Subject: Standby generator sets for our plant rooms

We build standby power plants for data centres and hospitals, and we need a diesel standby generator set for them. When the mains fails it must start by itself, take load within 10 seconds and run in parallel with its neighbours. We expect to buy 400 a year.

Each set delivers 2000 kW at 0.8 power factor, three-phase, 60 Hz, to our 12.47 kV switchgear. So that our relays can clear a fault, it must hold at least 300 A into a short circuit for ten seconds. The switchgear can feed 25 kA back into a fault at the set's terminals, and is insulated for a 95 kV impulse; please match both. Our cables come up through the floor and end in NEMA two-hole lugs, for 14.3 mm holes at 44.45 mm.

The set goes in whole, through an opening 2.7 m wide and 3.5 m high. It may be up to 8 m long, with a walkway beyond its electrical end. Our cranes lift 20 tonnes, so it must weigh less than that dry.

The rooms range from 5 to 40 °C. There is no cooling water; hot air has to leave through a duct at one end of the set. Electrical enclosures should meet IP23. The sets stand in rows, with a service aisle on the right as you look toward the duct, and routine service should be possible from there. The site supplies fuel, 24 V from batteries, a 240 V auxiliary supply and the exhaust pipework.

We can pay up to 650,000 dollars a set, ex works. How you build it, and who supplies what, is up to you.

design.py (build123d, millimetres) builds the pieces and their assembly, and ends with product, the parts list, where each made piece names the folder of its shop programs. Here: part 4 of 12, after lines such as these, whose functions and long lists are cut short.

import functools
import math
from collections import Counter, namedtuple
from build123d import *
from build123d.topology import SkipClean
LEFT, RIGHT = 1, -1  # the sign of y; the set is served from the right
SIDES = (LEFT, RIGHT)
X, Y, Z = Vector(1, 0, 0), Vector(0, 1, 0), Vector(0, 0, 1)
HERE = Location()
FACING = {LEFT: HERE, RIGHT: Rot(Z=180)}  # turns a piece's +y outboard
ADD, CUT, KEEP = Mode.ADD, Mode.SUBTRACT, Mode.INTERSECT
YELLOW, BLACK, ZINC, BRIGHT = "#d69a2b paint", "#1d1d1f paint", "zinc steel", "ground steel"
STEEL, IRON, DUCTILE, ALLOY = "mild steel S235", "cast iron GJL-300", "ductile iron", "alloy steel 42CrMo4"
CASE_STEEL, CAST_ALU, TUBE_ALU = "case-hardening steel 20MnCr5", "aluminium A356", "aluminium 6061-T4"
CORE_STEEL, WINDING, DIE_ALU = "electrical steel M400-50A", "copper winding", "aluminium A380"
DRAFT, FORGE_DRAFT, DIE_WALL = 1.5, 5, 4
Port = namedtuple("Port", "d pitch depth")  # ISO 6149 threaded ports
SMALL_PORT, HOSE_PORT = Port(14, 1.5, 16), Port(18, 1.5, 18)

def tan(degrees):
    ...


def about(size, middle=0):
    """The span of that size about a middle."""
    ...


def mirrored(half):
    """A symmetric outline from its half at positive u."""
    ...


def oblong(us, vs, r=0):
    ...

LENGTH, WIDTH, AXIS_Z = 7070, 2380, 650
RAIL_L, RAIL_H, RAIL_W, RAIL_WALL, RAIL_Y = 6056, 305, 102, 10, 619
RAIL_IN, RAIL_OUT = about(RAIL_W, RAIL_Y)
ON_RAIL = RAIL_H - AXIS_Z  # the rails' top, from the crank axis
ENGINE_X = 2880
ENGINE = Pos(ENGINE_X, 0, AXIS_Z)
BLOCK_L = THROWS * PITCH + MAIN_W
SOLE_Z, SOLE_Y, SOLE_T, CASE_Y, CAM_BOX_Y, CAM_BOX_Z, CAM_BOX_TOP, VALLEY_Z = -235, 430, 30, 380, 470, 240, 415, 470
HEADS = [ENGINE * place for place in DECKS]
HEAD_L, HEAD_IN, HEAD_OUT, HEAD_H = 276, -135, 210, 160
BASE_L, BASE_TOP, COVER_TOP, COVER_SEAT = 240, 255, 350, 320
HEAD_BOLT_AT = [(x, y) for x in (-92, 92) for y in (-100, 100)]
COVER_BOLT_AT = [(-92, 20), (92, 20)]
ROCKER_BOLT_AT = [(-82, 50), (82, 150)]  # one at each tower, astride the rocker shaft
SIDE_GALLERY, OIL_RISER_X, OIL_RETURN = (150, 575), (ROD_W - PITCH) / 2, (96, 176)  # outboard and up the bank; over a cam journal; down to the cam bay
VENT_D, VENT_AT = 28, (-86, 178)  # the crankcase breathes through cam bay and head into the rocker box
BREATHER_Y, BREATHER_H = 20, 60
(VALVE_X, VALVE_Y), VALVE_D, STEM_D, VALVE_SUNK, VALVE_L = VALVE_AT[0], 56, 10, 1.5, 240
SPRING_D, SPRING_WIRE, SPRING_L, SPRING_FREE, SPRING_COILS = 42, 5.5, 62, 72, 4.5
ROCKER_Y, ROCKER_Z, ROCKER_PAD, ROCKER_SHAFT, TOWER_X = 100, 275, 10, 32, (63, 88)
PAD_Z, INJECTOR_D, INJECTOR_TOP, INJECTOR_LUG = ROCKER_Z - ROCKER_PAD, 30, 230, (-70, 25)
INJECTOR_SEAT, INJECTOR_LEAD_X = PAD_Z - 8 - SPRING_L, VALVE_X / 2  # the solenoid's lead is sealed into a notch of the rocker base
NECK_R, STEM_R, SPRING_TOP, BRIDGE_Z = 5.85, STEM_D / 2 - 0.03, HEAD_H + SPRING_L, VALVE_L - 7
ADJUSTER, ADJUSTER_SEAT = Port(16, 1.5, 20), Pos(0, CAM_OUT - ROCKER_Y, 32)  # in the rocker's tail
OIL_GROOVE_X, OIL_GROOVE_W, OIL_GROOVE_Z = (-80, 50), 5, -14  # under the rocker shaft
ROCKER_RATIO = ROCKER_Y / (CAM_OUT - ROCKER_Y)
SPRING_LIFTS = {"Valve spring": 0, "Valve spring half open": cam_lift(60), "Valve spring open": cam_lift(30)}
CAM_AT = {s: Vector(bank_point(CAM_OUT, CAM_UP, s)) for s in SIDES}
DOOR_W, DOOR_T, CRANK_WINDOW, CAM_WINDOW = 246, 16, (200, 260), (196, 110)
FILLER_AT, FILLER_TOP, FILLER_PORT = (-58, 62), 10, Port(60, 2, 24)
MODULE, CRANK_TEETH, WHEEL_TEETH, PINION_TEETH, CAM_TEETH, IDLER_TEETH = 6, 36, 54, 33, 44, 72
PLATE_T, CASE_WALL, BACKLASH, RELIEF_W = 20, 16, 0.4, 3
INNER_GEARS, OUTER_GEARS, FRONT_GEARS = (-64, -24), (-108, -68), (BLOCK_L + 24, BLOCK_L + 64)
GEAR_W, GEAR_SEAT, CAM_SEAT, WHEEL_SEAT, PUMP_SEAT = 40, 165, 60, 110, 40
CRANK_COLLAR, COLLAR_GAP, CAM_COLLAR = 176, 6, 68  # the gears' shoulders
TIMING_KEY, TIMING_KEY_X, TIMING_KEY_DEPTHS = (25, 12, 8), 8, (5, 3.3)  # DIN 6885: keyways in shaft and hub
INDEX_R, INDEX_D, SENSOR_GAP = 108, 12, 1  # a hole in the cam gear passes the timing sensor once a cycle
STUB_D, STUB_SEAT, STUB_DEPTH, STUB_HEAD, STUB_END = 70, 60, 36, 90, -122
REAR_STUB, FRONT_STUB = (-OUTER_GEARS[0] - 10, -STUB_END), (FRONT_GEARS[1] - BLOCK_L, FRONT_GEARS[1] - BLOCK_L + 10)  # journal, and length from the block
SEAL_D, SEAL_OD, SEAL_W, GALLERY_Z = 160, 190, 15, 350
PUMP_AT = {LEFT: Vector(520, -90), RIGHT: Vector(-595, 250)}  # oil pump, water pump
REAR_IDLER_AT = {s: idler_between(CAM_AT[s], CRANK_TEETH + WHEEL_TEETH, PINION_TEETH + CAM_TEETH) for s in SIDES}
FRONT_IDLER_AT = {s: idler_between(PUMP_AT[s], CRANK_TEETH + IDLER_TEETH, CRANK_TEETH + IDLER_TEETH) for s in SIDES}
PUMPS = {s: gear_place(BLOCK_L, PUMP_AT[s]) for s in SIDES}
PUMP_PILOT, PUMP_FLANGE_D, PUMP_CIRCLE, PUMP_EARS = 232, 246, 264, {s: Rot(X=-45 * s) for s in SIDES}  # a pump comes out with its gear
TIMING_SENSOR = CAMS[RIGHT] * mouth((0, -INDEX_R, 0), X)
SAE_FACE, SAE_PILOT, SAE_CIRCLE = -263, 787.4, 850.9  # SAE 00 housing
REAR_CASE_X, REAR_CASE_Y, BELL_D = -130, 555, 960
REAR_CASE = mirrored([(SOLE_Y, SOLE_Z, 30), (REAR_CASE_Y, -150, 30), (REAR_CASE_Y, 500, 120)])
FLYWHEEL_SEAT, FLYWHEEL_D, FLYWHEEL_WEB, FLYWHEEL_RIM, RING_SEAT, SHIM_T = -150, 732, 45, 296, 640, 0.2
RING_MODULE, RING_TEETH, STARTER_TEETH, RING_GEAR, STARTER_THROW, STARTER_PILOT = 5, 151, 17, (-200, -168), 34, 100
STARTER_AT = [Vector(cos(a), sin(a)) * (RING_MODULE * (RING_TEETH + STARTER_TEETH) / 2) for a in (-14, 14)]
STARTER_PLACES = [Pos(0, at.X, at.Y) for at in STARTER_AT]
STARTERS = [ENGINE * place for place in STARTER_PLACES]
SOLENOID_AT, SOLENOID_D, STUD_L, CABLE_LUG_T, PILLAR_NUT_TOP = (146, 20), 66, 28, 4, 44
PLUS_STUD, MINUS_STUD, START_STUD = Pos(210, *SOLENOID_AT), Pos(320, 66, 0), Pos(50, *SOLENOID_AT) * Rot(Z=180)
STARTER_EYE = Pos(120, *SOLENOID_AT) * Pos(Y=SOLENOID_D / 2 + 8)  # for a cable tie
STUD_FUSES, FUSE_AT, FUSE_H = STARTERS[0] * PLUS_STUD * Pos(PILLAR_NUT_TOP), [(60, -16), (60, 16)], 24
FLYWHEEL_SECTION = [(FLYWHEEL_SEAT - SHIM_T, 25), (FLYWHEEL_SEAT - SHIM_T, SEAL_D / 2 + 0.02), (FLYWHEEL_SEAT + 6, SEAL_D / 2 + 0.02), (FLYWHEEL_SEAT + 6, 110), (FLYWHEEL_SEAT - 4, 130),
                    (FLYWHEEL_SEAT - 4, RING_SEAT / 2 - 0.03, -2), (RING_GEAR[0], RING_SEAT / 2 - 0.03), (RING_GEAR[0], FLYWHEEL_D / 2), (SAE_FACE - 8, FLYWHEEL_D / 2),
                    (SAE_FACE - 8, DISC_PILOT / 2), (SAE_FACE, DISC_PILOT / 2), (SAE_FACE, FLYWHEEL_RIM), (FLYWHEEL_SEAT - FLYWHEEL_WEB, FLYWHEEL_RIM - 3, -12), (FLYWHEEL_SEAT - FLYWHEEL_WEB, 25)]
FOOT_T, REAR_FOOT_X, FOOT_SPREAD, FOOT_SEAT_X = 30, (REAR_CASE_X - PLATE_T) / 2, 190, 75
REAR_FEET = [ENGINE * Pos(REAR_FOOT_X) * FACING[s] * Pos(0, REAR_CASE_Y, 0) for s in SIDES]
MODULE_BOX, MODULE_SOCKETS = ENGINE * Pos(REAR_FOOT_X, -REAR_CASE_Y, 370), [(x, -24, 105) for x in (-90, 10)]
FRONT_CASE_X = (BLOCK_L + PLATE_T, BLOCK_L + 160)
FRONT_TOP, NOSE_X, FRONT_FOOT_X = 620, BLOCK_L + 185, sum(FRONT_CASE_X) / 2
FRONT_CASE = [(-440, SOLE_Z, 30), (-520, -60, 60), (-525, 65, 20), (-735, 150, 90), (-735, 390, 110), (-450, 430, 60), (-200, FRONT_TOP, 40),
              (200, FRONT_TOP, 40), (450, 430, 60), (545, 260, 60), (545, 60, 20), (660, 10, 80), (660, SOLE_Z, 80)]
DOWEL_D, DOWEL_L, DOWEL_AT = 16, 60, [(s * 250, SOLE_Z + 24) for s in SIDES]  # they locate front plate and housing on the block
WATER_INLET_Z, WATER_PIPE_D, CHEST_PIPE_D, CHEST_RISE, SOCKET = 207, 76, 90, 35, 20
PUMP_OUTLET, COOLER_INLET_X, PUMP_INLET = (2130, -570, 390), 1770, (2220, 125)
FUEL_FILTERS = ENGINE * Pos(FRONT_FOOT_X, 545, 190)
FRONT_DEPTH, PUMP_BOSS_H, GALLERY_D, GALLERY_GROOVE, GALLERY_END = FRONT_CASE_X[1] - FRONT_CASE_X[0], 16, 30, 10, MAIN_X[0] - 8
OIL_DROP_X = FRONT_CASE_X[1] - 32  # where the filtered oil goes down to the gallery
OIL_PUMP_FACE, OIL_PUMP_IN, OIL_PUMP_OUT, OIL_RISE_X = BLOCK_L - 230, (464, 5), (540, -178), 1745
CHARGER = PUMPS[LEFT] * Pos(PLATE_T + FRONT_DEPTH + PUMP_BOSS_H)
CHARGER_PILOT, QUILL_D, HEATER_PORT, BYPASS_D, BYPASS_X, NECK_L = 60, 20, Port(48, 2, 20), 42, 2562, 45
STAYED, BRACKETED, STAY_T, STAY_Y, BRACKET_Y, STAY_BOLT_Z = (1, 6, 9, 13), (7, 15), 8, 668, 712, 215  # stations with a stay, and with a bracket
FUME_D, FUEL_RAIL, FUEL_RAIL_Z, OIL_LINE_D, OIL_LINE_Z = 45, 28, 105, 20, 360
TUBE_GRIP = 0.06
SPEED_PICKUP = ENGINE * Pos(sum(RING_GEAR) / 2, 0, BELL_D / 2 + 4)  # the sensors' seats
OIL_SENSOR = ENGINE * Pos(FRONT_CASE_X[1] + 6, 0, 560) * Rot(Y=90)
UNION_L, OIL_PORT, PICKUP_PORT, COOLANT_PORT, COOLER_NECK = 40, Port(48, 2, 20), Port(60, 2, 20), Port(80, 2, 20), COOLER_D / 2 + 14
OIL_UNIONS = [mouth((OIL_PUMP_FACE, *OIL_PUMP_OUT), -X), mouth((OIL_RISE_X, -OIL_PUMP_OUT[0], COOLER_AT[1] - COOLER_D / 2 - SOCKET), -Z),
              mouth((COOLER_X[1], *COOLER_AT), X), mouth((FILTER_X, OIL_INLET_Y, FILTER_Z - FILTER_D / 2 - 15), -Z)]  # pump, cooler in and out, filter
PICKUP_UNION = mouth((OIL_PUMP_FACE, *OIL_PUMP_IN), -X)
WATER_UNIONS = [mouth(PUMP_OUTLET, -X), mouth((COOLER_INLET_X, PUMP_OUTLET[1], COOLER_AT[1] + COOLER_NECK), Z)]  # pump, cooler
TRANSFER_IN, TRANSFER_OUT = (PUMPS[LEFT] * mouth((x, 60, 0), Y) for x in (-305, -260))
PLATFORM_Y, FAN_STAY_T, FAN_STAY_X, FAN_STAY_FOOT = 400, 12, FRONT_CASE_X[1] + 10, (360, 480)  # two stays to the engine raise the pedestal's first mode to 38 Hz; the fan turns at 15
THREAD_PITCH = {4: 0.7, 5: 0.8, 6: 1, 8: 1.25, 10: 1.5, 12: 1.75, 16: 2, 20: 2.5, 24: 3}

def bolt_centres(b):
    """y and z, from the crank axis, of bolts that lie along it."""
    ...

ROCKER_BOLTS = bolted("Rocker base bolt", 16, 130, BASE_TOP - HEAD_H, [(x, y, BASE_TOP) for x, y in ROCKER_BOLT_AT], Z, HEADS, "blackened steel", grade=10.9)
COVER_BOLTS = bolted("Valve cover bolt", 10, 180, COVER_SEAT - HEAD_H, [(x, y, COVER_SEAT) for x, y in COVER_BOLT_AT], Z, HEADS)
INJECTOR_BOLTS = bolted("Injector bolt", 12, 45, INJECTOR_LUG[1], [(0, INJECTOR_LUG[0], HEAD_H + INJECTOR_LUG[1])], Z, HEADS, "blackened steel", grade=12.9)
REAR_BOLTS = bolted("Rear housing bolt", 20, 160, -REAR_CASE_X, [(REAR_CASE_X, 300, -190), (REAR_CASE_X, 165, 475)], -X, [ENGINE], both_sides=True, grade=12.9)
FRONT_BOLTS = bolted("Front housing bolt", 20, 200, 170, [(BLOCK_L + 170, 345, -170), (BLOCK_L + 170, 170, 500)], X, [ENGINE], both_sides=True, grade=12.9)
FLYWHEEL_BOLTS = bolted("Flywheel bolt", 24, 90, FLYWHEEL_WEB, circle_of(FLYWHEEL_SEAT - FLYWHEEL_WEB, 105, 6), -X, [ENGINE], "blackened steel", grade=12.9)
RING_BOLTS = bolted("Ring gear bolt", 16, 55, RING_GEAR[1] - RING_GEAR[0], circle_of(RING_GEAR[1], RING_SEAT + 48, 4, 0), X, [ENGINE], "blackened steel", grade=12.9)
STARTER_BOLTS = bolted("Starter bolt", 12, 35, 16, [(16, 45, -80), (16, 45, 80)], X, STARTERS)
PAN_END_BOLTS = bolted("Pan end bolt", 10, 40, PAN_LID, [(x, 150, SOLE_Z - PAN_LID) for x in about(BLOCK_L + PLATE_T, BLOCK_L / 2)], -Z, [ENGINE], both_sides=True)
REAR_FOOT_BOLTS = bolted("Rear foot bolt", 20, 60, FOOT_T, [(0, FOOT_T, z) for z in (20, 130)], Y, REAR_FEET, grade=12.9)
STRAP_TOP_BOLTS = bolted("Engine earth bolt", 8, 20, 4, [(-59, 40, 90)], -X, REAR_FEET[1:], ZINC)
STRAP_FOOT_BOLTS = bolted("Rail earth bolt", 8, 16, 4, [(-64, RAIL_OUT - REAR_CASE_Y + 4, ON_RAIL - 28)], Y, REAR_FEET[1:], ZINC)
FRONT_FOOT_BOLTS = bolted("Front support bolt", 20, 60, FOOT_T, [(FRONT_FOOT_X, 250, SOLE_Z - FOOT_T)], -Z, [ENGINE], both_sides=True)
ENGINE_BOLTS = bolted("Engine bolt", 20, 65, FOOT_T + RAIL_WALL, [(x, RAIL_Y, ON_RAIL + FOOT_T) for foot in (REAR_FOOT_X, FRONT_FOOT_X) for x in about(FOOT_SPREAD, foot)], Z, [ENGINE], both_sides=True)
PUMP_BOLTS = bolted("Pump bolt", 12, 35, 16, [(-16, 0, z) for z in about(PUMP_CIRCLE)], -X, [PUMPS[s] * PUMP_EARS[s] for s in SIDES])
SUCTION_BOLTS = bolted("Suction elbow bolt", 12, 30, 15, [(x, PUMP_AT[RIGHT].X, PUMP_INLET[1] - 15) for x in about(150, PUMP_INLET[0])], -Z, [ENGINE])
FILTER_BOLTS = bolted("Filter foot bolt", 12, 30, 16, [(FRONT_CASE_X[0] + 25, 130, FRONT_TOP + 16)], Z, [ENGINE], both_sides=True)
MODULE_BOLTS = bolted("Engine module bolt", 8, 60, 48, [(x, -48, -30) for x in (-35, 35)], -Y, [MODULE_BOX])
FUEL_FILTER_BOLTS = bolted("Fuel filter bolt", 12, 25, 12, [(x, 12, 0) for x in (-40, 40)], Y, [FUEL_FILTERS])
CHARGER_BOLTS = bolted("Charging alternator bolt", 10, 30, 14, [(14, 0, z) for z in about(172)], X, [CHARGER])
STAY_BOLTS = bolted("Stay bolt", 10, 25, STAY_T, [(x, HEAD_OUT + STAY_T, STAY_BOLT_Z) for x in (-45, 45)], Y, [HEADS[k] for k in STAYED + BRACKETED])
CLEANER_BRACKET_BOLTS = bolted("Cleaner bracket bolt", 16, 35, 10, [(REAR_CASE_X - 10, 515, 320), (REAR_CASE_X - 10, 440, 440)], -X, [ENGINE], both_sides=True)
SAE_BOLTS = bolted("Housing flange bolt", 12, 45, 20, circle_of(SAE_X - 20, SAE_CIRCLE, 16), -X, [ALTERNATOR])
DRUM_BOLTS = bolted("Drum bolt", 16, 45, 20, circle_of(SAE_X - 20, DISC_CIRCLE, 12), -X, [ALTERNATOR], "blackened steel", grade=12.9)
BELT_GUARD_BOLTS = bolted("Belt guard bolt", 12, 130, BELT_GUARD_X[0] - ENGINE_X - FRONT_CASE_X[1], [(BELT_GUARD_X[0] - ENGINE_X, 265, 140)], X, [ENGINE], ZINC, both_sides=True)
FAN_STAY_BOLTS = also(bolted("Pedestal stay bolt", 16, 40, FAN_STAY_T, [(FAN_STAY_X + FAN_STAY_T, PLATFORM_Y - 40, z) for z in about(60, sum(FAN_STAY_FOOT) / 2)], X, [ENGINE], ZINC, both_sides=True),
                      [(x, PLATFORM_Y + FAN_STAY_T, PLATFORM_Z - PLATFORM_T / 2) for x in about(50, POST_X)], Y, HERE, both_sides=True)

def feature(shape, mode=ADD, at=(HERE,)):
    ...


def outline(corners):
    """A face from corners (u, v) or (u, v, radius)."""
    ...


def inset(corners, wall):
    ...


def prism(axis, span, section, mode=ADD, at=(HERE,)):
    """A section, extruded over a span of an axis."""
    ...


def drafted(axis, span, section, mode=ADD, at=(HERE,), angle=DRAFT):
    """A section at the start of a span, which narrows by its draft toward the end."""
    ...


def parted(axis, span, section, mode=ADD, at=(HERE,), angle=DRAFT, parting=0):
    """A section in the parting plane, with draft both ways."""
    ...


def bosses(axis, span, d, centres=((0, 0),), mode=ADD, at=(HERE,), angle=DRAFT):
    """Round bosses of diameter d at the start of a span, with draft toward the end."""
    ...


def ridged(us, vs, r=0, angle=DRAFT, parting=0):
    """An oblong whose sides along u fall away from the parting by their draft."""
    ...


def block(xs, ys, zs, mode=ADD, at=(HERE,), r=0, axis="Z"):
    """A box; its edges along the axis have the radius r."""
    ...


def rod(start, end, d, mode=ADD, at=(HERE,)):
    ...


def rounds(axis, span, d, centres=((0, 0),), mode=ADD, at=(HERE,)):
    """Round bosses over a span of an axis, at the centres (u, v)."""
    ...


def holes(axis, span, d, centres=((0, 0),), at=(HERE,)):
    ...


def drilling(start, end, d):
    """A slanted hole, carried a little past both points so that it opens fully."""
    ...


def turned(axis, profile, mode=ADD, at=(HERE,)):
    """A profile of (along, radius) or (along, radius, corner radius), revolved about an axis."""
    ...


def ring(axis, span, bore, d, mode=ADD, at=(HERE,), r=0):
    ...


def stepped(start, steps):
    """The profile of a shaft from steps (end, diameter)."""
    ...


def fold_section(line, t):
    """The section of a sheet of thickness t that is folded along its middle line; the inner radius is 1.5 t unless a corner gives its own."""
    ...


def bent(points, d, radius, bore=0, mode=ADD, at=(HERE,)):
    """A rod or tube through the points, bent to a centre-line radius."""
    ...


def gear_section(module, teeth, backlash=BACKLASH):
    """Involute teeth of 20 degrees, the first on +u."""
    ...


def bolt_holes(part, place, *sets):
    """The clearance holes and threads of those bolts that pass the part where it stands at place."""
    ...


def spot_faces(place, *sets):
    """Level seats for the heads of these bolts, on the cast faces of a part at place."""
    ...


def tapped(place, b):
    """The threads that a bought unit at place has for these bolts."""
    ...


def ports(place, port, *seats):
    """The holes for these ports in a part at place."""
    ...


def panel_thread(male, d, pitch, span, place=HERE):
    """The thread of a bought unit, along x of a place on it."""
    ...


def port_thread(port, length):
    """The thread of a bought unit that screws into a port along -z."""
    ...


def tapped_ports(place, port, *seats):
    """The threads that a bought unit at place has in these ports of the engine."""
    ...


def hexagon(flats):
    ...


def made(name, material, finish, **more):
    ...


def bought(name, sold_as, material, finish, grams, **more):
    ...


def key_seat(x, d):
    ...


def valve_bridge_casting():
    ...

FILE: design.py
@made("Valve bridge", ALLOY, "blackened steel")
def make_valve_bridge():
    """It floats on the tips of two valves, so that each seats and turns by itself."""
    with BuildPart() as part:
        add(valve_bridge_casting())
        holes("Z", (0, VALVE_L - BRIDGE_Z), STEM_D + 0.2, [(0, s * VALVE_Y) for s in SIDES])
    return part.part


def valve_spring(lift):
    with BuildPart() as part:
        ring("Z", (0, SPRING_L - lift * ROCKER_RATIO), SPRING_D - 2 * SPRING_WIRE, SPRING_D)
    return part.part


@made("Valve spring", "spring steel", "blackened steel")
def make_valve_spring():
    return valve_spring(SPRING_LIFTS["Valve spring"])


@made("Valve spring half open", "spring steel", "blackened steel")
def make_valve_spring_half_open():
    return valve_spring(SPRING_LIFTS["Valve spring half open"])


@made("Valve spring open", "spring steel", "blackened steel")
def make_valve_spring_open():
    return valve_spring(SPRING_LIFTS["Valve spring open"])


INJECTOR = "electronic unit injector with clamp, 105 V solenoid"


@bought("Injector", INJECTOR, ALLOY, "blackened steel", 2000)
def make_injector():
    with BuildPart() as part:
        turned("Z", stepped(-1, [(20, 13.8), (HEAD_H, INJECTOR_D - 0.1), (INJECTOR_SEAT, SPRING_D + 2), (INJECTOR_TOP, 30)]))
        block(about(28), (INJECTOR_LUG[0] - 14, 0), (HEAD_H, HEAD_H + INJECTOR_LUG[1]), r=8)
        prism("X", about(28), [(0, HEAD_H + 8), (66, HEAD_H + 8), (66, HEAD_H + 56), (25, HEAD_H + 56), (25, HEAD_H + 30), (0, HEAD_H + 30)])  # solenoid
        holes("Z", (HEAD_H + 10, INJECTOR_TOP), 18)
        bolt_holes(part, HEADS[0], INJECTOR_BOLTS)
    return part.part


@bought("Injector plunger", INJECTOR, ALLOY, BRIGHT, 200)
def make_injector_plunger():
    with BuildPart() as part:
        turned("Z", stepped(HEAD_H + 30, [(INJECTOR_SEAT + SPRING_L, 17.95), (PAD_Z, SPRING_D + 2)]))
    return part.part


def rocker_base_casting(stock=0):
    height, eye = BASE_TOP - HEAD_H, ROCKER_Z - HEAD_H + 28
    span, middle = (-stock, height + stock), height / 2
    with BuildPart(mode=Mode.PRIVATE) as tower:
        parted("Z", (-stock, eye), oblong((TOWER_X[0] - 4, TOWER_X[1] + 2), (ROCKER_Y - 30, HEAD_OUT - 10)), angle=2, parting=middle)
        prism("X", (0, BASE_L / 2), [(ROCKER_Y - 32, -5), (HEAD_OUT, -5), (HEAD_OUT, height - 10), (ROCKER_Y + 30, height - 10, 6), (ROCKER_Y + 28, eye, 26), (ROCKER_Y - 30, eye, 26)], KEEP)
    with BuildPart() as part:
        parted("Z", span, oblong(about(BASE_L + 2), (HEAD_IN + 2, HEAD_OUT + 2), 28), parting=middle)
        block(about(BASE_L), (HEAD_OUT, HEAD_OUT + 2), span, CUT)
        for end in about(height + 10, middle):
            drafted("Z", (end, middle), oblong(about(BASE_L - 22), (HEAD_IN + 14, HEAD_OUT - 25), 20), CUT)
        add([tower.part, tower.part.mirror(Plane.YZ)])
        parted("Z", (-stock, height), oblong((-19, 22), about(30), 8), at=[Pos(*p) * FACING[s] for p, s in zip(COVER_BOLT_AT, (RIGHT, LEFT))], parting=middle)
        for end in span:
            bosses("Z", (middle, end), 38, ROCKER_BOLT_AT)
        bosses("Z", (-5, 18), 46, HEAD_BOLT_AT, CUT, angle=3)
        drafted("Z", (-5, 30), oblong((-104, -52), about(VENT_D + 2, VENT_AT[1]), 8), CUT, angle=3)  # an arch over the vent
        prism("Y", (HEAD_OUT - 35, HEAD_OUT + 5), mirrored([(6, -3), (4, 6, 3)]), CUT, [Pos(INJECTOR_LEAD_X)])
    return part.part


@made("Rocker base", CAST_ALU, YELLOW)
def make_rocker_base():
    tower, shaft = sum(TOWER_X) / -2, ROCKER_Z - HEAD_H
    with BuildPart() as part:
        add(rocker_base_casting())
        block(about(2 * TOWER_X[0]), about(130, ROCKER_Y + 18), (shaft - 30, shaft + 30), CUT)
        holes("X", about(2 * TOWER_X[1] + 6), ROCKER_SHAFT, [(ROCKER_Y, shaft)])
        drilling((tower, SIDE_GALLERY[0], 0), (tower, ROCKER_Y, shaft - ROCKER_SHAFT / 2 + 2), 9)  # oil
        bolt_holes(part, HEADS[STAYED[0]] * Pos(Z=HEAD_H), ROCKER_BOLTS, COVER_BOLTS, STAY_BOLTS)
    return part.part


@bought("Rocker base bolt", "hexagon flange bolt DIN 6921 M16x130 10.9", "bolt steel 23MnB4", ROCKER_BOLTS.finish, 260,
        threads=port_thread(Port(ROCKER_BOLTS.d, THREAD_PITCH[ROCKER_BOLTS.d], 0), ROCKER_BOLTS.length))
def make_rocker_base_bolt():
    """Its preload of 100 kN is nearly twice what the injector's rocker prises out of a tower."""
    with BuildPart() as part:
        turned("Z", stepped(-ROCKER_BOLTS.length, [(0, ROCKER_BOLTS.d), (4, 35)]))
        prism("Z", (4, 15), hexagon(21))
    return part.part


@made("Rocker shaft", "steel C45", BRIGHT)
def make_rocker_shaft():
    with BuildPart() as part:
        rounds("X", about(2 * TOWER_X[1]), ROCKER_SHAFT + 0.08)
        chamfer(part.edges().filter_by(GeomType.CIRCLE), 1.5)
        block(OIL_GROOVE_X, about(OIL_GROOVE_W), (-ROCKER_SHAFT, OIL_GROOVE_Z), CUT, r=OIL_GROOVE_W / 2)
    return part.part


def rocker_casting():
    tip, (_, tail, top) = -ROCKER_Y, ADJUSTER_SEAT.position
    under = top - ADJUSTER.depth
    with BuildPart() as part:
        parted("X", about(24), [(tip, -3), (0, -22), (tail - 16, under + 1), (tail - 14, top - 2), (0, 32, 40), (tip, 8)])
        block(about(28), about(32, tail), (under, top), r=6)
        for side in SIDES:  # the pad's draft crowns it, so that it bears in the middle
            bosses("X", (0, side * 14), 2 * ROCKER_PAD, [(tip, 0)], angle=0.5)
            bosses("X", (0, side * (VALVE_X - 0.2) / 2), 52)
    return part.part


@made("Rocker", ALLOY, "blackened steel")
def make_rocker():
    with BuildPart() as part:
        add(rocker_casting())
        holes("X", about(VALVE_X), ROCKER_SHAFT + 0.15)
        ports(HERE, ADJUSTER, ADJUSTER_SEAT)
    return part.part


def cover_dome(wall):
    plan = oblong(about(BASE_L - 12 - 2 * wall), (HEAD_IN + 9 + wall, HEAD_OUT - 7 - wall))
    dome = Solid.extrude_taper(outline(plan), Z * (COVER_TOP - BASE_TOP - wall), 3)
    return dome.fillet(40 - wall, dome.edges() - dome.edges().group_by(Axis.Z)[0])


def valve_cover(breather):
    """A scallop in each end sinks a bolt's head; under it a tube reaches down to the rocker base."""
    top, seat = COVER_TOP - BASE_TOP, COVER_SEAT - BASE_TOP
    posts = [Pos(*p) * FACING[s] for p, s in zip(COVER_BOLT_AT, (RIGHT, LEFT))]
    with BuildPart(mode=Mode.PRIVATE) as room:
        feature(cover_dome(DIE_WALL))
        drafted("Z", (top, seat - DIE_WALL), oblong((-15 - DIE_WALL, 60), about(30 + 2 * DIE_WALL), 12 + DIE_WALL), CUT, posts, 2)
        bosses("Z", (seat, 0), 23, mode=CUT, at=posts)
        drafted("Z", (seat, 0), oblong((0, 30), about(6.5)), CUT, posts)
    with BuildPart() as part:
        feature(cover_dome(0))
        drafted("Z", (0, 7), oblong(about(BASE_L), (HEAD_IN + 3, HEAD_OUT - 1), 28))
        add(room.part, mode=CUT)
        drafted("Z", (top, seat), oblong((-15, 60), about(30), 12), CUT, posts, 2)
        for end in (0, seat):
            bosses("Z", (end, seat / 2), 13, mode=CUT, at=posts, angle=1.8)
        if breather:
            crown, socket = top + BREATHER_H, FUME_D / 2
            turned("Z", [(top - 1, 0), (top - 1, 48), (crown, 46, -10), (crown, 0)], at=[Pos(Y=BREATHER_Y)])
            turned("Z", [(top - 10, 0), (top - 10, 44), (crown - DIE_WALL, 42, -8), (crown - DIE_WALL, socket + 5), (crown - SOCKET - 4, socket + 4), (crown - SOCKET - 4, socket - 3),
                         (crown - SOCKET, socket - 2.5), (crown - SOCKET, socket - 1), (crown, socket - 0.5), (crown, 0)], CUT, [Pos(Y=BREATHER_Y)])
    return part.part


@made("Valve cover", DIE_ALU, YELLOW)
def make_valve_cover():
    return valve_cover(False)


@made("Breather cover", DIE_ALU, YELLOW)
def make_breather_cover():
    crown = COVER_TOP - BASE_TOP + BREATHER_H
    with BuildPart() as part:
        add(valve_cover(True))
        holes("Z", (crown - SOCKET, crown), FUME_D - TUBE_GRIP, [(0, BREATHER_Y)])
    return part.part


def side_cover(rim, field):
    """A dished cover with a boss for its bolt and four ribs behind its raised field."""
    under = DOOR_T - DIE_WALL - 1
    with BuildPart(mode=Mode.PRIVATE) as room:
        drafted("Y", (0, under), inset(field, 2), angle=30)
        bosses("Y", (under, 0), 26, mode=CUT)
        prism("Z", about(400), mirrored([(2, 2), (2.5, under)]), CUT, [Rot(Y=45), Rot(Y=-45)])
    with BuildPart() as part:
        drafted("Y", (0, 7), rim)
        drafted("Y", (7, DOOR_T), field, angle=30)
        add(room.part, mode=CUT)
        bosses("Y", (0, DOOR_T), 15, mode=CUT, angle=2.5)
    return part.part


@made("Crankcase cover", DIE_ALU, YELLOW)
def make_crankcase_cover():
    return side_cover(*[mirrored([(DOOR_W / 2 - step, step - 160, 25 - step / 2), (DOOR_W / 2 - step, 170 - step, 95 - step)]) for step in (0, 18)])


def cam_cover():
    return side_cover(oblong(about(DOOR_W - 6), about(150), 22), oblong(about(200), about(110), 18))


@made("Cam cover", DIE_ALU, YELLOW)
def make_cam_cover():
    return cam_cover()


def filler_cover_casting():
    x, y = FILLER_AT
    with BuildPart(mode=Mode.PRIVATE) as spout:
        prism("Z", (-52, FILLER_TOP), [(x - 42, 7), (x + 42, 7), (x + 40, y + 40, 38), (x - 40, y + 40, 38)])
        prism("X", about(100, x), [(7, -52), (y + 40, -52), (y + 40, -49)], CUT)
    with BuildPart() as part:
        add([cam_cover(), spout.part])
        prism("Z", (-42, FILLER_TOP - FILLER_PORT.depth), [(x - 32, 0), (x + 32, 0), (x + 32, y + 32, 32), (x - 32, y + 32, 32)], CUT)
    return part.part


@made("Filler cover", CAST_ALU, YELLOW)
def make_filler_cover():
    with BuildPart() as part:
        add(filler_cover_casting())
        holes("Z", (FILLER_TOP - FILLER_PORT.depth - 6, FILLER_TOP), FILLER_PORT.d, [FILLER_AT])
    return part.part


@bought("Filler cap", "oil filler cap M60 x 2", "aluminium 6061-T6", YELLOW, 200, threads=port_thread(FILLER_PORT, 16))
def make_filler_cap():
    with BuildPart() as part:
        turned("Z", [(-16, 0), (-16, FILLER_PORT.d / 2), (0, FILLER_PORT.d / 2), (0, 42), (18, 42, 8), (18, 0)])
        block(about(66), about(12), (18, 30), r=5)
    return part.part


# ---- Engine: gear trains
def gear(teeth, bore, dished=False, hub=0):
    with BuildPart() as part:
        prism("X", (0, GEAR_W), gear_section(MODULE, teeth))
        if hub:
            rounds("X", (-hub, 0), bore + 40)
        turned("X", [(-hub, 0), (-hub, bore / 2 + 1), (1 - hub, bore / 2), (GEAR_W - 1, bore / 2), (GEAR_W, bore / 2 + 1), (GEAR_W, 0)], CUT)
        if dished:
            ring("X", about(24), bore + 50, MODULE * (teeth - 9), CUT, [HERE, Pos(GEAR_W)], r=-5)
    return part.part


def keyed(blank, bore):
    """The key times the gear; its shrink fit carries the torque."""
    with BuildPart() as part:
        add(blank)
        block((0, GEAR_W), about(TIMING_KEY[1]), (0, bore / 2 + TIMING_KEY_DEPTHS[1]), CUT)
    return part.part


@made("Crank gear", CASE_STEEL, BRIGHT)
def make_crank_gear():
    return keyed(gear(CRANK_TEETH, GEAR_SEAT), GEAR_SEAT)


@made("Idler wheel", CASE_STEEL, BRIGHT)
def make_idler_wheel():
    return keyed(gear(WHEEL_TEETH, WHEEL_SEAT, dished=True), WHEEL_SEAT)


@made("Cam gear", CASE_STEEL, BRIGHT)
def make_cam_gear():
    with BuildPart() as part:
        add(keyed(gear(CAM_TEETH, CAM_SEAT), CAM_SEAT))
        holes("X", (0, GEAR_W), INDEX_D, [(0, INDEX_R)])
    return part.part


@made("Front idler", CASE_STEEL, BRIGHT)
def make_front_idler():
    return gear(IDLER_TEETH, STUB_D, dished=True, hub=FRONT_GEARS[0] - FRONT_CASE_X[0] - 0.2)


@made("Pump gear", CASE_STEEL, BRIGHT)
def make_pump_gear():
    return gear(CRANK_TEETH, PUMP_SEAT)


@made("Idler pinion", CASE_STEEL, BRIGHT)
def make_idler_pinion():
    hub = OUTER_GEARS[0] - INNER_GEARS[0]
    with BuildPart() as part:
        prism("X", (0, GEAR_W), gear_section(MODULE, PINION_TEETH))
        turned("X", stepped(hub, [(hub + GEAR_W - RELIEF_W, WHEEL_SEAT + 0.08), (hub + GEAR_W, WHEEL_SEAT - 1), (-INNER_GEARS[0] - PLATE_T - 0.2, WHEEL_SEAT + 20)]))
        turned("X", stepped(hub, [(hub + 10, STUB_HEAD + 2), (GEAR_W + 4, STUB_D)]), CUT)
        key_seat(hub, WHEEL_SEAT)
    return part.part


def idler_stub_blank(journal, length):
    with BuildPart() as part:
        turned("X", stepped(-STUB_DEPTH + 2, [(-RELIEF_W, STUB_SEAT + 0.08), (0, STUB_SEAT - 1), (journal + 0.2 - RELIEF_W, STUB_D - 0.06), (journal + 0.2, STUB_D - 1), (length, STUB_HEAD - 0.04)]))
        ends = part.edges().filter_by(GeomType.CIRCLE).sort_by(Axis.X)
        chamfer([ends[0], ends[-1]], 1.5)
    return part.part


def idler_stub(journal, length):
    """It is pressed into the block with its oil hole toward the groove; its head keeps the gear on, which runs without a bush"""
    with BuildPart() as part:
        add(idler_stub_blank(journal, length))
        holes("X", (-STUB_DEPTH, journal / 2 + 6), 10)
        holes("Y", about(STUB_HEAD), 6, [(-RELIEF_W - 4, 0), (journal / 2, 0)])
    return part.part


@made("Rear idler stub", ALLOY, BRIGHT)
def make_rear_idler_stub():
    """Its head rests in the flywheel housing, which it locates."""
    return idler_stub(*REAR_STUB)


@made("Front idler stub", ALLOY, BRIGHT)
def make_front_idler_stub():
    return idler_stub(*FRONT_STUB)


@bought("Crank seal", "radial shaft seal 160 x 190 x 15", "rubber FKM", "black rubber", 140)
def make_crank_seal():
    with BuildPart() as part:
        ring("X", (0, SEAL_W), SEAL_D, SEAL_OD)
        ring("X", (4, SEAL_W), SEAL_D + 8, SEAL_OD - 8, CUT)
    return part.part


# ---- Engine: flywheel end
def starter_tunnel(wall):
    """It is wide enough for a starter to be drawn out past the block."""
    r = STARTER_PILOT / 2 + wall
    return oblong((-r, r + 70), about(2 * r), r - 5)


def gear_plate(shape, span):
    """Closes a gear housing toward the block; its slot lets the oil run back to the pan."""
    prism("X", span, shape)
    holes("X", span, GEAR_SEAT + 15)
    block(span, about(240), (-215, -165), CUT, r=20, axis="X")


@made("Rear plate", STEEL, YELLOW)
def make_rear_plate():
    span = (-PLATE_T, 0)
    with BuildPart() as part:
        gear_plate(REAR_CASE, span)
        holes("X", span, CAM_COLLAR + 2, CAM_AT.values())
        holes("X", span, STUB_D + 1, REAR_IDLER_AT.values())
        prism("X", span, starter_tunnel(0.5), CUT, STARTER_PLACES)
        ports(ENGINE, SMALL_PORT._replace(depth=PLATE_T), TIMING_SENSOR)
        bolt_holes(part, ENGINE, REAR_BOLTS, STARTER_BOLTS, PAN_END_BOLTS)
    return part.part


def flywheel_housing_casting():
    case, floor = (REAR_CASE_X, -PLATE_T), REAR_CASE_X + 18
    x, _, z = (ENGINE.inverse() * SPEED_PICKUP).position
    with BuildPart() as part:
        drafted("X", case, REAR_CASE, angle=1)
        turned("X", [(SAE_FACE, 0), (SAE_FACE, 450), (SAE_FACE + 35, 451), (SAE_FACE + 45, BELL_D / 2 - 2, -6), (REAR_CASE_X, BELL_D / 2), (floor, BELL_D / 2 - 1), (floor, 0)])
        drafted("X", (-PLATE_T, floor), inset(REAR_CASE, CASE_WALL), CUT)
        prism("Y", (REAR_CASE_Y - 48, REAR_CASE_Y), ridged(case, (-20, 170), parting=REAR_CASE_X)[1:5], at=[HERE, Pos(Y=48 - 2 * REAR_CASE_Y)])  # pads for the feet
        prism("Y", (-REAR_CASE_Y, 26 - REAR_CASE_Y), ridged(case, (315, 375), parting=REAR_CASE_X)[1:5])  # and for the engine module
        bosses("X", case, 48, bolt_centres(REAR_BOLTS))
        bosses("X", (REAR_CASE_X, floor + 22), 40, bolt_centres(CLEANER_BRACKET_BOLTS))
        drafted("X", case, starter_tunnel(10), at=STARTER_PLACES)
        drafted("X", (-PLATE_T, floor), starter_tunnel(3), CUT, STARTER_PLACES)
        prism("Z", (z - 20, z + 3), [(REAR_CASE_X, -26), (REAR_CASE_X, 26), (x - 23, 23, 20), (x - 23, -23, 20)])  # for the speed pickup
        prism("Y", about(60), [(REAR_CASE_X, z + 3), (x - 25, z + 3), (x - 25, z + 1.5)], CUT)
        turned("X", [(SAE_FACE, 0), (SAE_FACE, SAE_PILOT / 2 - 4), (SAE_FACE + 55, SAE_PILOT / 2 - 4), (SAE_FACE + 58, BELL_D / 2 - 22, -6), (REAR_CASE_X, BELL_D / 2 - 22, -6),
                     (REAR_CASE_X, SEAL_OD / 2 - 4), (floor, SEAL_OD / 2 - 3), (floor, 0)], CUT)
        holes("X", (RING_GEAR[0] - 2, REAR_CASE_X), STARTER_PILOT + 2, STARTER_AT)
    return part.part


@made("Flywheel housing", IRON, YELLOW)
def make_flywheel_housing():
    with BuildPart() as part:
        add(flywheel_housing_casting())
        holes("X", (SAE_FACE, SAE_FACE + 60), SAE_PILOT)  # SAE 00
        holes("X", (REAR_CASE_X, -PLATE_T), SEAL_OD)
        holes("X", (STUB_END - 1, -PLATE_T), STUB_HEAD, REAR_IDLER_AT.values())
        holes("X", (REAR_CASE_X, -PLATE_T), STARTER_PILOT, STARTER_AT)
        turned("Z", stepped(-30, [(0, HOSE_PORT.d), (5, 34)]), CUT, [ENGINE.inverse() * SPEED_PICKUP])
        bolt_holes(part, ENGINE, REAR_BOLTS, REAR_FOOT_BOLTS, SAE_BOLTS, CLEANER_BRACKET_BOLTS, MODULE_BOLTS)
    return part.part


def sensor(port, tip_d, reach):
    """A screw-in sensor: probe, thread, hexagon, and the socket for its plug."""
    with BuildPart() as part:
        turned("Z", stepped(-reach, [(-12, tip_d), (0, port.d), (28, 20), (46, 17)]))
        prism("Z", (0, 10), hexagon(24))
    return part.part


@bought("Speed pickup", "magnetic speed pickup M18 x 1.5, reach 100, two-pin socket", "stainless steel 304", "stainless steel", 190, threads=port_thread(HOSE_PORT, 12))
def make_speed_pickup():
    return sensor(HOSE_PORT, 15, 100)


@bought("Timing sensor", "magnetic camshaft timing sensor M14 x 1.5, reach 23, two-pin socket", "stainless steel 304", "stainless steel", 90, threads=port_thread(SMALL_PORT, 12))
def make_timing_sensor():
    """Its pulse marks the cycle's start; from there the engine module counts the ring gear's teeth"""
    return sensor(SMALL_PORT, 11, -INNER_GEARS[1] - SENSOR_GAP)

@bought("Oil pressure sensor", "oil pressure sensor M14 x 1.5, 0 to 10 bar, 5 V, three-pin socket", "stainless steel 304", "stainless steel", 90, threads=port_thread(SMALL_PORT, 12))
def make_oil_pressure_sensor():
    return sensor(SMALL_PORT, 10, 14)


@bought("Coolant sensor", "coolant temperature sensor M14 x 1.5, -40 to 150 C, two-pin socket", "brass C360", "brass", 95, threads=port_thread(SMALL_PORT, 12))
def make_coolant_sensor():
    return sensor(SMALL_PORT, 8, 40)


@made("Flywheel", DUCTILE, "cast iron")
def make_flywheel():
    with BuildPart() as part:
        turned("X", FLYWHEEL_SECTION)
        bolt_holes(part, ENGINE, FLYWHEEL_BOLTS, RING_BOLTS, DRUM_BOLTS)
    return part.part


@bought("Friction shim", "diamond-coated friction shim 160 x 50 x 0.2, friction 0.5", "spring steel", "steel", 25)
def make_friction_shim():
    with BuildPart() as part:
        ring("X", (-SHIM_T, 0), 50, SEAL_D)
        bolt_holes(part, ENGINE * Pos(FLYWHEEL_SEAT), FLYWHEEL_BOLTS)
    return part.part


@made("Ring gear", "steel C45", BRIGHT)
def make_ring_gear():
    """It is piloted and bolted; a shrink fit would need 0.7 to hold at speed"""
    span = (0, RING_GEAR[1] - RING_GEAR[0])
    with BuildPart() as part:
        prism("X", span, gear_section(RING_MODULE, RING_TEETH))
        holes("X", span, RING_SEAT)
        bolt_holes(part, ENGINE * Pos(RING_GEAR[0]), RING_BOLTS)
    return part.part


STARTER = "geared starter motor 24 V 9 kW with solenoid and integral magnetic switch, pinion module 5, 17 teeth"


@bought("Stud fuses", "twin battery fuse 60 A and 25 A with a terminal screw M12", "copper ETP", "black plastic", 160, threads=panel_thread(True, 12, THREAD_PITCH[12], (0, -14)))
def make_stud_fuses():
    """They are screwed onto a starter's battery terminal, and guard the charging lead and the controls' supply"""
    with BuildPart() as part:
        prism("X", (0, 10), hexagon(19))
        rounds("X", (-14, 0), 12)
        block((0, 3), (0, 50), about(18))
        block((0, FUSE_H), about(26, FUSE_AT[0][0]), about(60), r=4, axis="X")
        rounds("X", (FUSE_H, FUSE_H + 16), 8, FUSE_AT)
    return part.part


@bought("Starter", STARTER, STEEL, YELLOW, 27000, threads=panel_thread(False, 12, THREAD_PITCH[12], (PILLAR_NUT_TOP, STUD_L), PLUS_STUD))
def make_starter():
    """It comes with the nuts that clamp the cables' lugs: a pillar nut on the battery stud, a plain one on the return stud"""
    with BuildPart() as part:
        rounds("X", (REAR_CASE_X, -60), STARTER_PILOT - 0.2)
        rounds("X", (-100, 0), 96, [(30, 0)])
        prism("X", (0, 16), [(-16, -60, 8), (40, -97, 16), (125, -70, 40), (125, 70, 40), (40, 97, 16), (-16, 60, 8)])
        turned("X", [(16, 0), (16, 62), (290, 62, -4), (290, 50), (320, 50, -8), (320, 0)], at=[Pos(Y=66)])
        rod(START_STUD.position, PLUS_STUD.position, SOLENOID_D)
        prism("X", (CABLE_LUG_T, PILLAR_NUT_TOP), hexagon(19), at=[PLUS_STUD])
        prism("X", (2 * CABLE_LUG_T, 2 * CABLE_LUG_T + 10), hexagon(19), at=[MINUS_STUD])
        holes("X", (STUD_L, PILLAR_NUT_TOP), 12, at=[PLUS_STUD])
        rounds("X", (0, STUD_L), 12, at=[PLUS_STUD, MINUS_STUD])
        rounds("X", (0, 12), 5, at=[START_STUD])
        prism("X", about(10), fold_section([(-12, -12), (-1, -12), (-1, 12), (-12, 12)], 2), at=[STARTER_EYE])
        turned("X", stepped(REAR_CASE_X, [(-76 - STARTER_THROW, 30), (-68, 38)]), CUT)
        bolt_holes(part, STARTERS[0], STARTER_BOLTS)
    return part.part


@bought("Starter pinion", STARTER, CASE_STEEL, BRIGHT, 1800)
def make_starter_pinion():
    tip = RING_GEAR[0] + STARTER_THROW
    with BuildPart() as part:
        prism("X", (tip, REAR_CASE_X), gear_section(RING_MODULE, STARTER_TEETH, backlash=1.6))
        turned("X", stepped(REAR_CASE_X, [(-76, 29.95), (-70, 37.9)]))
    return part.part


def rear_foot_casting():
    reach, sole = RAIL_OUT - REAR_CASE_Y - 10, ON_RAIL + FOOT_T
    with BuildPart(mode=Mode.PRIVATE) as rib:
        prism("X", about(24), [(0, ON_RAIL), (reach, ON_RAIL), (reach, ON_RAIL + 60, 30), (FOOT_T + 15, 168, 10), (0, 170)])
        prism("Z", (ON_RAIL, 170), mirrored([(10, 0), (10 - reach * tan(1), reach)]), KEEP)
    with BuildPart() as part:
        drafted("Y", (0, FOOT_T), mirrored([(75, ON_RAIL - 5), (55, -120), (55, 190, 15)]))
        drafted("Y", (0, reach), oblong(about(FOOT_SPREAD + 54), (ON_RAIL - 20, sole + 4), 14))
        feature(rib.part, at=[Pos(x) for x in about(90)])
        prism("X", (-55, -45), [(0, 70), (56, 72), (56, 106), (0, 108)])  # pad for the earth strap
        split(bisect_by=Plane.XY.offset(ON_RAIL))
    return part.part


@made("Rear foot", DUCTILE, YELLOW)
def make_rear_foot():
    with BuildPart() as part:
        add(rear_foot_casting())
        block(about(100), (0, RAIL_W + 10), (0, 8), CUT, [Pos(s * (FOOT_SEAT_X + 50), 0, ON_RAIL + FOOT_T) for s in SIDES])
        bolt_holes(part, REAR_FEET[1], REAR_FOOT_BOLTS, ENGINE_BOLTS, STRAP_TOP_BOLTS)
    return part.part


@bought("Earth strap", "flexible earth cable 120 mm2 x 480 with two lugs M8", "copper ETP", "black rubber", 650)
def make_earth_strap():
    rail = RAIL_OUT - REAR_CASE_Y
    with BuildPart() as part:
        bent([(-66, 40, 70), (-66, 40, -70), (-66, rail + 11, ON_RAIL + 60), (-66, rail + 11, ON_RAIL - 10)], 20, 100)
        block((-59, -55), about(22, 40), (40, 102), r=4, axis="X")
        block(about(22, -65), (rail, rail + 4), (ON_RAIL - 39, ON_RAIL + 20), r=4, axis="Y")
        bolt_holes(part, REAR_FEET[1], STRAP_TOP_BOLTS, STRAP_FOOT_BOLTS)
    return part.part


@bought("Engine module", "engine control module 24 V 240 W, sixteen injector drivers", "aluminium A380", YELLOW, 3200)
def make_engine_module():
    with BuildPart() as part:
        block((-135, 55), (-48, 0), (-55, 90), r=12, axis="Y")
        block((-115, -55), (-56, -48), (-35, 70), r=8, axis="Y")
        rounds("Z", (90, MODULE_SOCKETS[0][2]), 34, MODULE_SOCKETS)
        bolt_holes(part, MODULE_BOX, MODULE_BOLTS)
    return part.part


# ---- Engine: front end
@made("Front plate", STEEL, YELLOW)
def make_front_plate():
    span = (0, PLATE_T)
    with BuildPart() as part:
        gear_plate(FRONT_CASE, span)
        holes("X", span, STUB_D + 1, FRONT_IDLER_AT.values())
        holes("X", span, PUMP_PILOT, PUMP_AT.values())
        holes("X", span, GALLERY_D, [(0, GALLERY_Z)])
        holes("X", span, DOWEL_D, DOWEL_AT)
        bolt_holes(part, ENGINE * Pos(BLOCK_L), FRONT_BOLTS, PUMP_BOLTS, PAN_END_BOLTS)
    return part.part


@bought("Dowel", "hardened dowel pin 16 m6 x 60", "bearing steel 100Cr6", BRIGHT, 94)
def make_dowel():
    with BuildPart() as part:
        rounds("X", about(DOWEL_L), DOWEL_D + 0.012)
        chamfer(part.edges().filter_by(GeomType.CIRCLE), 1)
    return part.part


def front_housing_casting():
    depth, floor = FRONT_DEPTH, FRONT_DEPTH - 18
    pad = (0, depth - 12)
    _, filters_y, filters_z = (ENGINE.inverse() * FUEL_FILTERS).position
    with BuildPart() as part:
        drafted("X", (0, depth), FRONT_CASE, angle=1)
        chamfer(part.edges().group_by(Axis.X)[-1], 10)
        turned("X", [(depth, 0), (depth, 105), (depth + PUMP_BOSS_H, 102, -4), (depth + PUMP_BOSS_H, 70), (depth + 8, 66), (depth + 8, 0)], at=[Pos(0, at.X, at.Y) for at in PUMP_AT.values()])
        bosses("X", (depth + 8, depth + 20), 60, [PUMP_AT[RIGHT]], angle=10)
        with BuildPart(mode=Mode.PRIVATE) as rib:
            drafted("X", (depth, depth + 26), oblong(about(17), (300, 500)), angle=3)
            prism("Y", about(20), [(depth + 26, 300), (depth + 26, 500), (depth + 10, 500)], CUT)
        feature(rib.part, at=[Rot(X=s * angle) for s in SIDES for angle in (32, 50, 72)] + [Rot(X=90)])
        drafted("X", (0, floor), inset(FRONT_CASE, CASE_WALL), CUT, angle=1)
        bosses("X", (depth, 0), 50, bolt_centres(FRONT_BOLTS), angle=1)
        bosses("X", (depth, FRONT_BOLTS.grip - PLATE_T), 46, bolt_centres(FRONT_BOLTS), angle=5)
        bosses("X", (depth, depth + 6), 36, [(0, OIL_SENSOR.position.Z - AXIS_Z)], angle=5)
        for end in (floor - 22, FAN_STAY_X - FRONT_CASE_X[0]):
            bosses("X", (depth, end), 40, bolt_centres(FAN_STAY_BOLTS)[:4], angle=3)
        # pads for the front support, the oil filter and the fuel filters
        prism("Z", (SOLE_Z, SOLE_Z + 48), ridged(pad, about(70))[1:5], at=[Pos(Y=seat.position.Y) for seat in FRONT_FOOT_BOLTS.seats])
        prism("Z", (FRONT_TOP - 26, FRONT_TOP), ridged(pad, about(330))[1:5])
        prism("Y", (filters_y - 24, filters_y), ridged(pad, about(56, filters_z))[1:5])
        # filtered oil goes down this rib, and back to the gallery
        bosses("X", (floor, 0), 60, [(0, GALLERY_Z)], angle=1)
        drafted("X", (floor, OIL_DROP_X - FRONT_CASE_X[0] - 28), oblong(about(58), (GALLERY_Z, FRONT_TOP - 10)))
    return part.part


@made("Front housing", IRON, YELLOW)
def make_front_housing():
    place, drop = ENGINE * Pos(FRONT_CASE_X[0]), OIL_DROP_X - FRONT_CASE_X[0]
    with BuildPart() as part:
        add(front_housing_casting())
        holes("X", (0, drop + 16), GALLERY_D, [(0, GALLERY_Z)])
        holes("Z", (GALLERY_Z, FRONT_TOP), GALLERY_D - 2, [(drop, 0)])
        holes("Z", (-38, 0), SMALL_PORT.d, at=[place.inverse() * OIL_SENSOR])
        holes("X", (0, FRONT_DEPTH), SEAL_OD)
        holes("X", (0, FRONT_DEPTH + PUMP_BOSS_H), CHARGER_PILOT, [PUMP_AT[LEFT]])
        holes("X", about(DOWEL_L + 4, -PLATE_T / 2), DOWEL_D, DOWEL_AT)
        bolt_holes(part, place, FRONT_BOLTS, FRONT_FOOT_BOLTS, FILTER_BOLTS, FUEL_FILTER_BOLTS, BELT_GUARD_BOLTS, CHARGER_BOLTS, FAN_STAY_BOLTS)
    return part.part


def front_support_casting():
    end, height = RAIL_OUT - 10, (ON_RAIL, SOLE_Z)
    with BuildPart(mode=Mode.PRIVATE) as hollow:
        prism("X", about(FRONT_DEPTH), mirrored([(540, ON_RAIL), (420, SOLE_Z - FOOT_T - 2, 20)]))
        drafted("Z", height, oblong(about(FRONT_DEPTH - 40), about(2 * end)), KEEP)
    with BuildPart() as part:
        prism("X", about(FRONT_DEPTH), mirrored([(end - 4, ON_RAIL), (end - 5, ON_RAIL + FOOT_T), (440, SOLE_Z, 40)]))
        drafted("Z", height, oblong(about(FRONT_DEPTH), about(2 * RAIL_OUT)), KEEP)
        add(hollow.part, mode=CUT)
        drafted("Z", (ON_RAIL, ON_RAIL + FOOT_T + 2), oblong(about(FOOT_SPREAD + 54), (RAIL_IN, end), 14), at=FACING.values())
    return part.part


@made("Front support", DUCTILE, YELLOW)
def make_front_support():
    with BuildPart() as part:
        add(front_support_casting())
        spot_faces(ENGINE * Pos(FRONT_FOOT_X), FRONT_FOOT_BOLTS, ENGINE_BOLTS)
        bolt_holes(part, ENGINE * Pos(FRONT_FOOT_X), FRONT_FOOT_BOLTS, ENGINE_BOLTS)
    return part.part


WATER_PUMP = "gear-driven centrifugal water pump 1600 L/min 2 bar"
OIL_PUMP = "gear oil pump 400 L/min with relief valve 4 bar and tandem fuel transfer pump"
CHARGING_ALTERNATOR = "flange-mounted charging alternator 24 V 45 A with regulator"


def pump_flange(side):
    """Its pilot is wider than the pump's gear."""
    turned("X", stepped(-PUMP_BOLTS.grip, [(0, PUMP_FLANGE_D), (PLATE_T, PUMP_PILOT - 0.06)]))
    block((-PUMP_BOLTS.grip, 0), about(32), about(PUMP_CIRCLE + 32), at=[PUMP_EARS[side]], r=15, axis="X")


@bought("Water pump", WATER_PUMP, "cast iron", YELLOW, 24000, threads=tapped(PUMPS[RIGHT], SUCTION_BOLTS) + tapped_ports(PUMPS[RIGHT], COOLANT_PORT, WATER_UNIONS[0]))
def make_water_pump():
    x, drop = PUMP_INLET[0] - BLOCK_L, PUMP_INLET[1] - PUMP_AT[RIGHT].Y
    spout = Vector(PUMP_OUTLET) - Vector(BLOCK_L, *tuple(PUMP_AT[RIGHT])[:2])
    outlet = [spout, (x, spout.Y, spout.Z), (x, spout.Y, 40)]
    with BuildPart() as part:
        pump_flange(RIGHT)
        block((-PUMP_BOLTS.grip, PLATE_T - 7), (104, PUMP_FLANGE_D), about(136), CUT)  # a flat, to pass the cam cover
        turned("X", [(0, 0), (0, 60), (x + 55, 60, -4), (x + 55, 102, 30), (x - 55, 102, 30), (x - 55, 60), (x - 75, 50, -6), (x - 75, 0)])
        bent(outlet, COOLANT_PORT.d + 14, 55)
        rounds("Z", (drop, 0), 104, [(x, 0)])
        block(about(180, x), about(110), (drop, drop + 18), r=30)
        rounds("X", about(80, x), 170, mode=CUT)
        holes("Z", (drop, 0), 76, [(x, 0)])
        bent(outlet, WATER_PIPE_D - 6, 55, mode=CUT)
        ports(PUMPS[RIGHT], COOLANT_PORT, ENGINE * WATER_UNIONS[0])
        holes("X", (x, PLATE_T), PUMP_SEAT + 0.1)
        bolt_holes(part, PUMPS[RIGHT], PUMP_BOLTS, SUCTION_BOLTS)
    return part.part


def pump_shaft(rotor_d):
    with BuildPart() as part:
        turned("X", stepped(-110, [(-90.2, rotor_d), (FRONT_GEARS[0] - BLOCK_L, PUMP_SEAT), (FRONT_GEARS[1] - BLOCK_L, PUMP_SEAT + 0.08)]))
    return part.part


@bought("Water pump shaft", WATER_PUMP, "stainless steel 420", BRIGHT, 4500)
def make_water_pump_shaft():
    return pump_shaft(160)


@bought("Oil pump", OIL_PUMP, "cast iron", YELLOW, 38000, threads=tapped_ports(PUMPS[LEFT], PICKUP_PORT, PICKUP_UNION) + tapped_ports(PUMPS[LEFT], OIL_PORT, OIL_UNIONS[0]))
def make_oil_pump():
    face = OIL_PUMP_FACE - BLOCK_L
    sockets = [(Vector(at) - PUMP_AT[LEFT], port) for at, port in ((OIL_PUMP_IN, PICKUP_PORT), (OIL_PUMP_OUT, OIL_PORT))]
    with BuildPart() as part:
        pump_flange(LEFT)
        turned("X", stepped(-330, [(face, 110), (0, 120)]))
        block((face, -70), about(150), (-75, 135), r=70, axis="X")
        rounds("Z", (-20, 0), 32, at=[PUMPS[LEFT].inverse() * seat for seat in (TRANSFER_IN, TRANSFER_OUT)])
        ports(PUMPS[LEFT], HOSE_PORT, TRANSFER_IN, TRANSFER_OUT)
        for at, port in sockets:
            rounds("X", (face, -75), port.d + 18, [at])
        for at, port in sockets:
            turned("X", stepped(face, [(face + port.depth, port.d), (-120, port.d - 11)]), CUT, [Pos(0, at.X, at.Y)])
        rod(*[(-145, at.X, at.Y) for at, _ in sockets], 34, CUT)  # the way past its gears
        turned("X", stepped(-110.2, [(-90, 101), (PLATE_T, PUMP_SEAT + 0.1)]), CUT)
        bolt_holes(part, PUMPS[LEFT], PUMP_BOLTS)
    return part.part


@bought("Oil pump shaft", OIL_PUMP, CASE_STEEL, BRIGHT, 3000)
def make_oil_pump_shaft():
    with BuildPart() as part:
        add(pump_shaft(100))
        holes("X", (FRONT_GEARS[0] - BLOCK_L, FRONT_GEARS[1] - BLOCK_L), QUILL_D)
    return part.part


@bought("Charging alternator", CHARGING_ALTERNATOR, DIE_ALU, YELLOW, 9500)
def make_charging_alternator():
    with BuildPart() as part:
        turned("X", [(-30, 0), (-30, CHARGER_PILOT / 2 - 0.05), (0, CHARGER_PILOT / 2 - 0.05), (0, 98), (14, 98), (14, 70), (190, 70, -10), (190, 0)])
        rounds("X", (190, 208), 8, [(y, -40) for y in about(36)])  # M8 terminals
        turned("X", stepped(-30, [(40, QUILL_D + 0.1), (140, 100)]), CUT)
        bolt_holes(part, CHARGER, CHARGER_BOLTS)
    return part.part


@bought("Charging rotor", CHARGING_ALTERNATOR, STEEL, BRIGHT, 4500)
def make_charging_rotor():
    with BuildPart() as part:
        turned("X", stepped(ENGINE_X + FRONT_GEARS[0] + 10 - CHARGER.position.X, [(40.2, QUILL_D + 0.03), (139.8, 99)]))
    return part.part
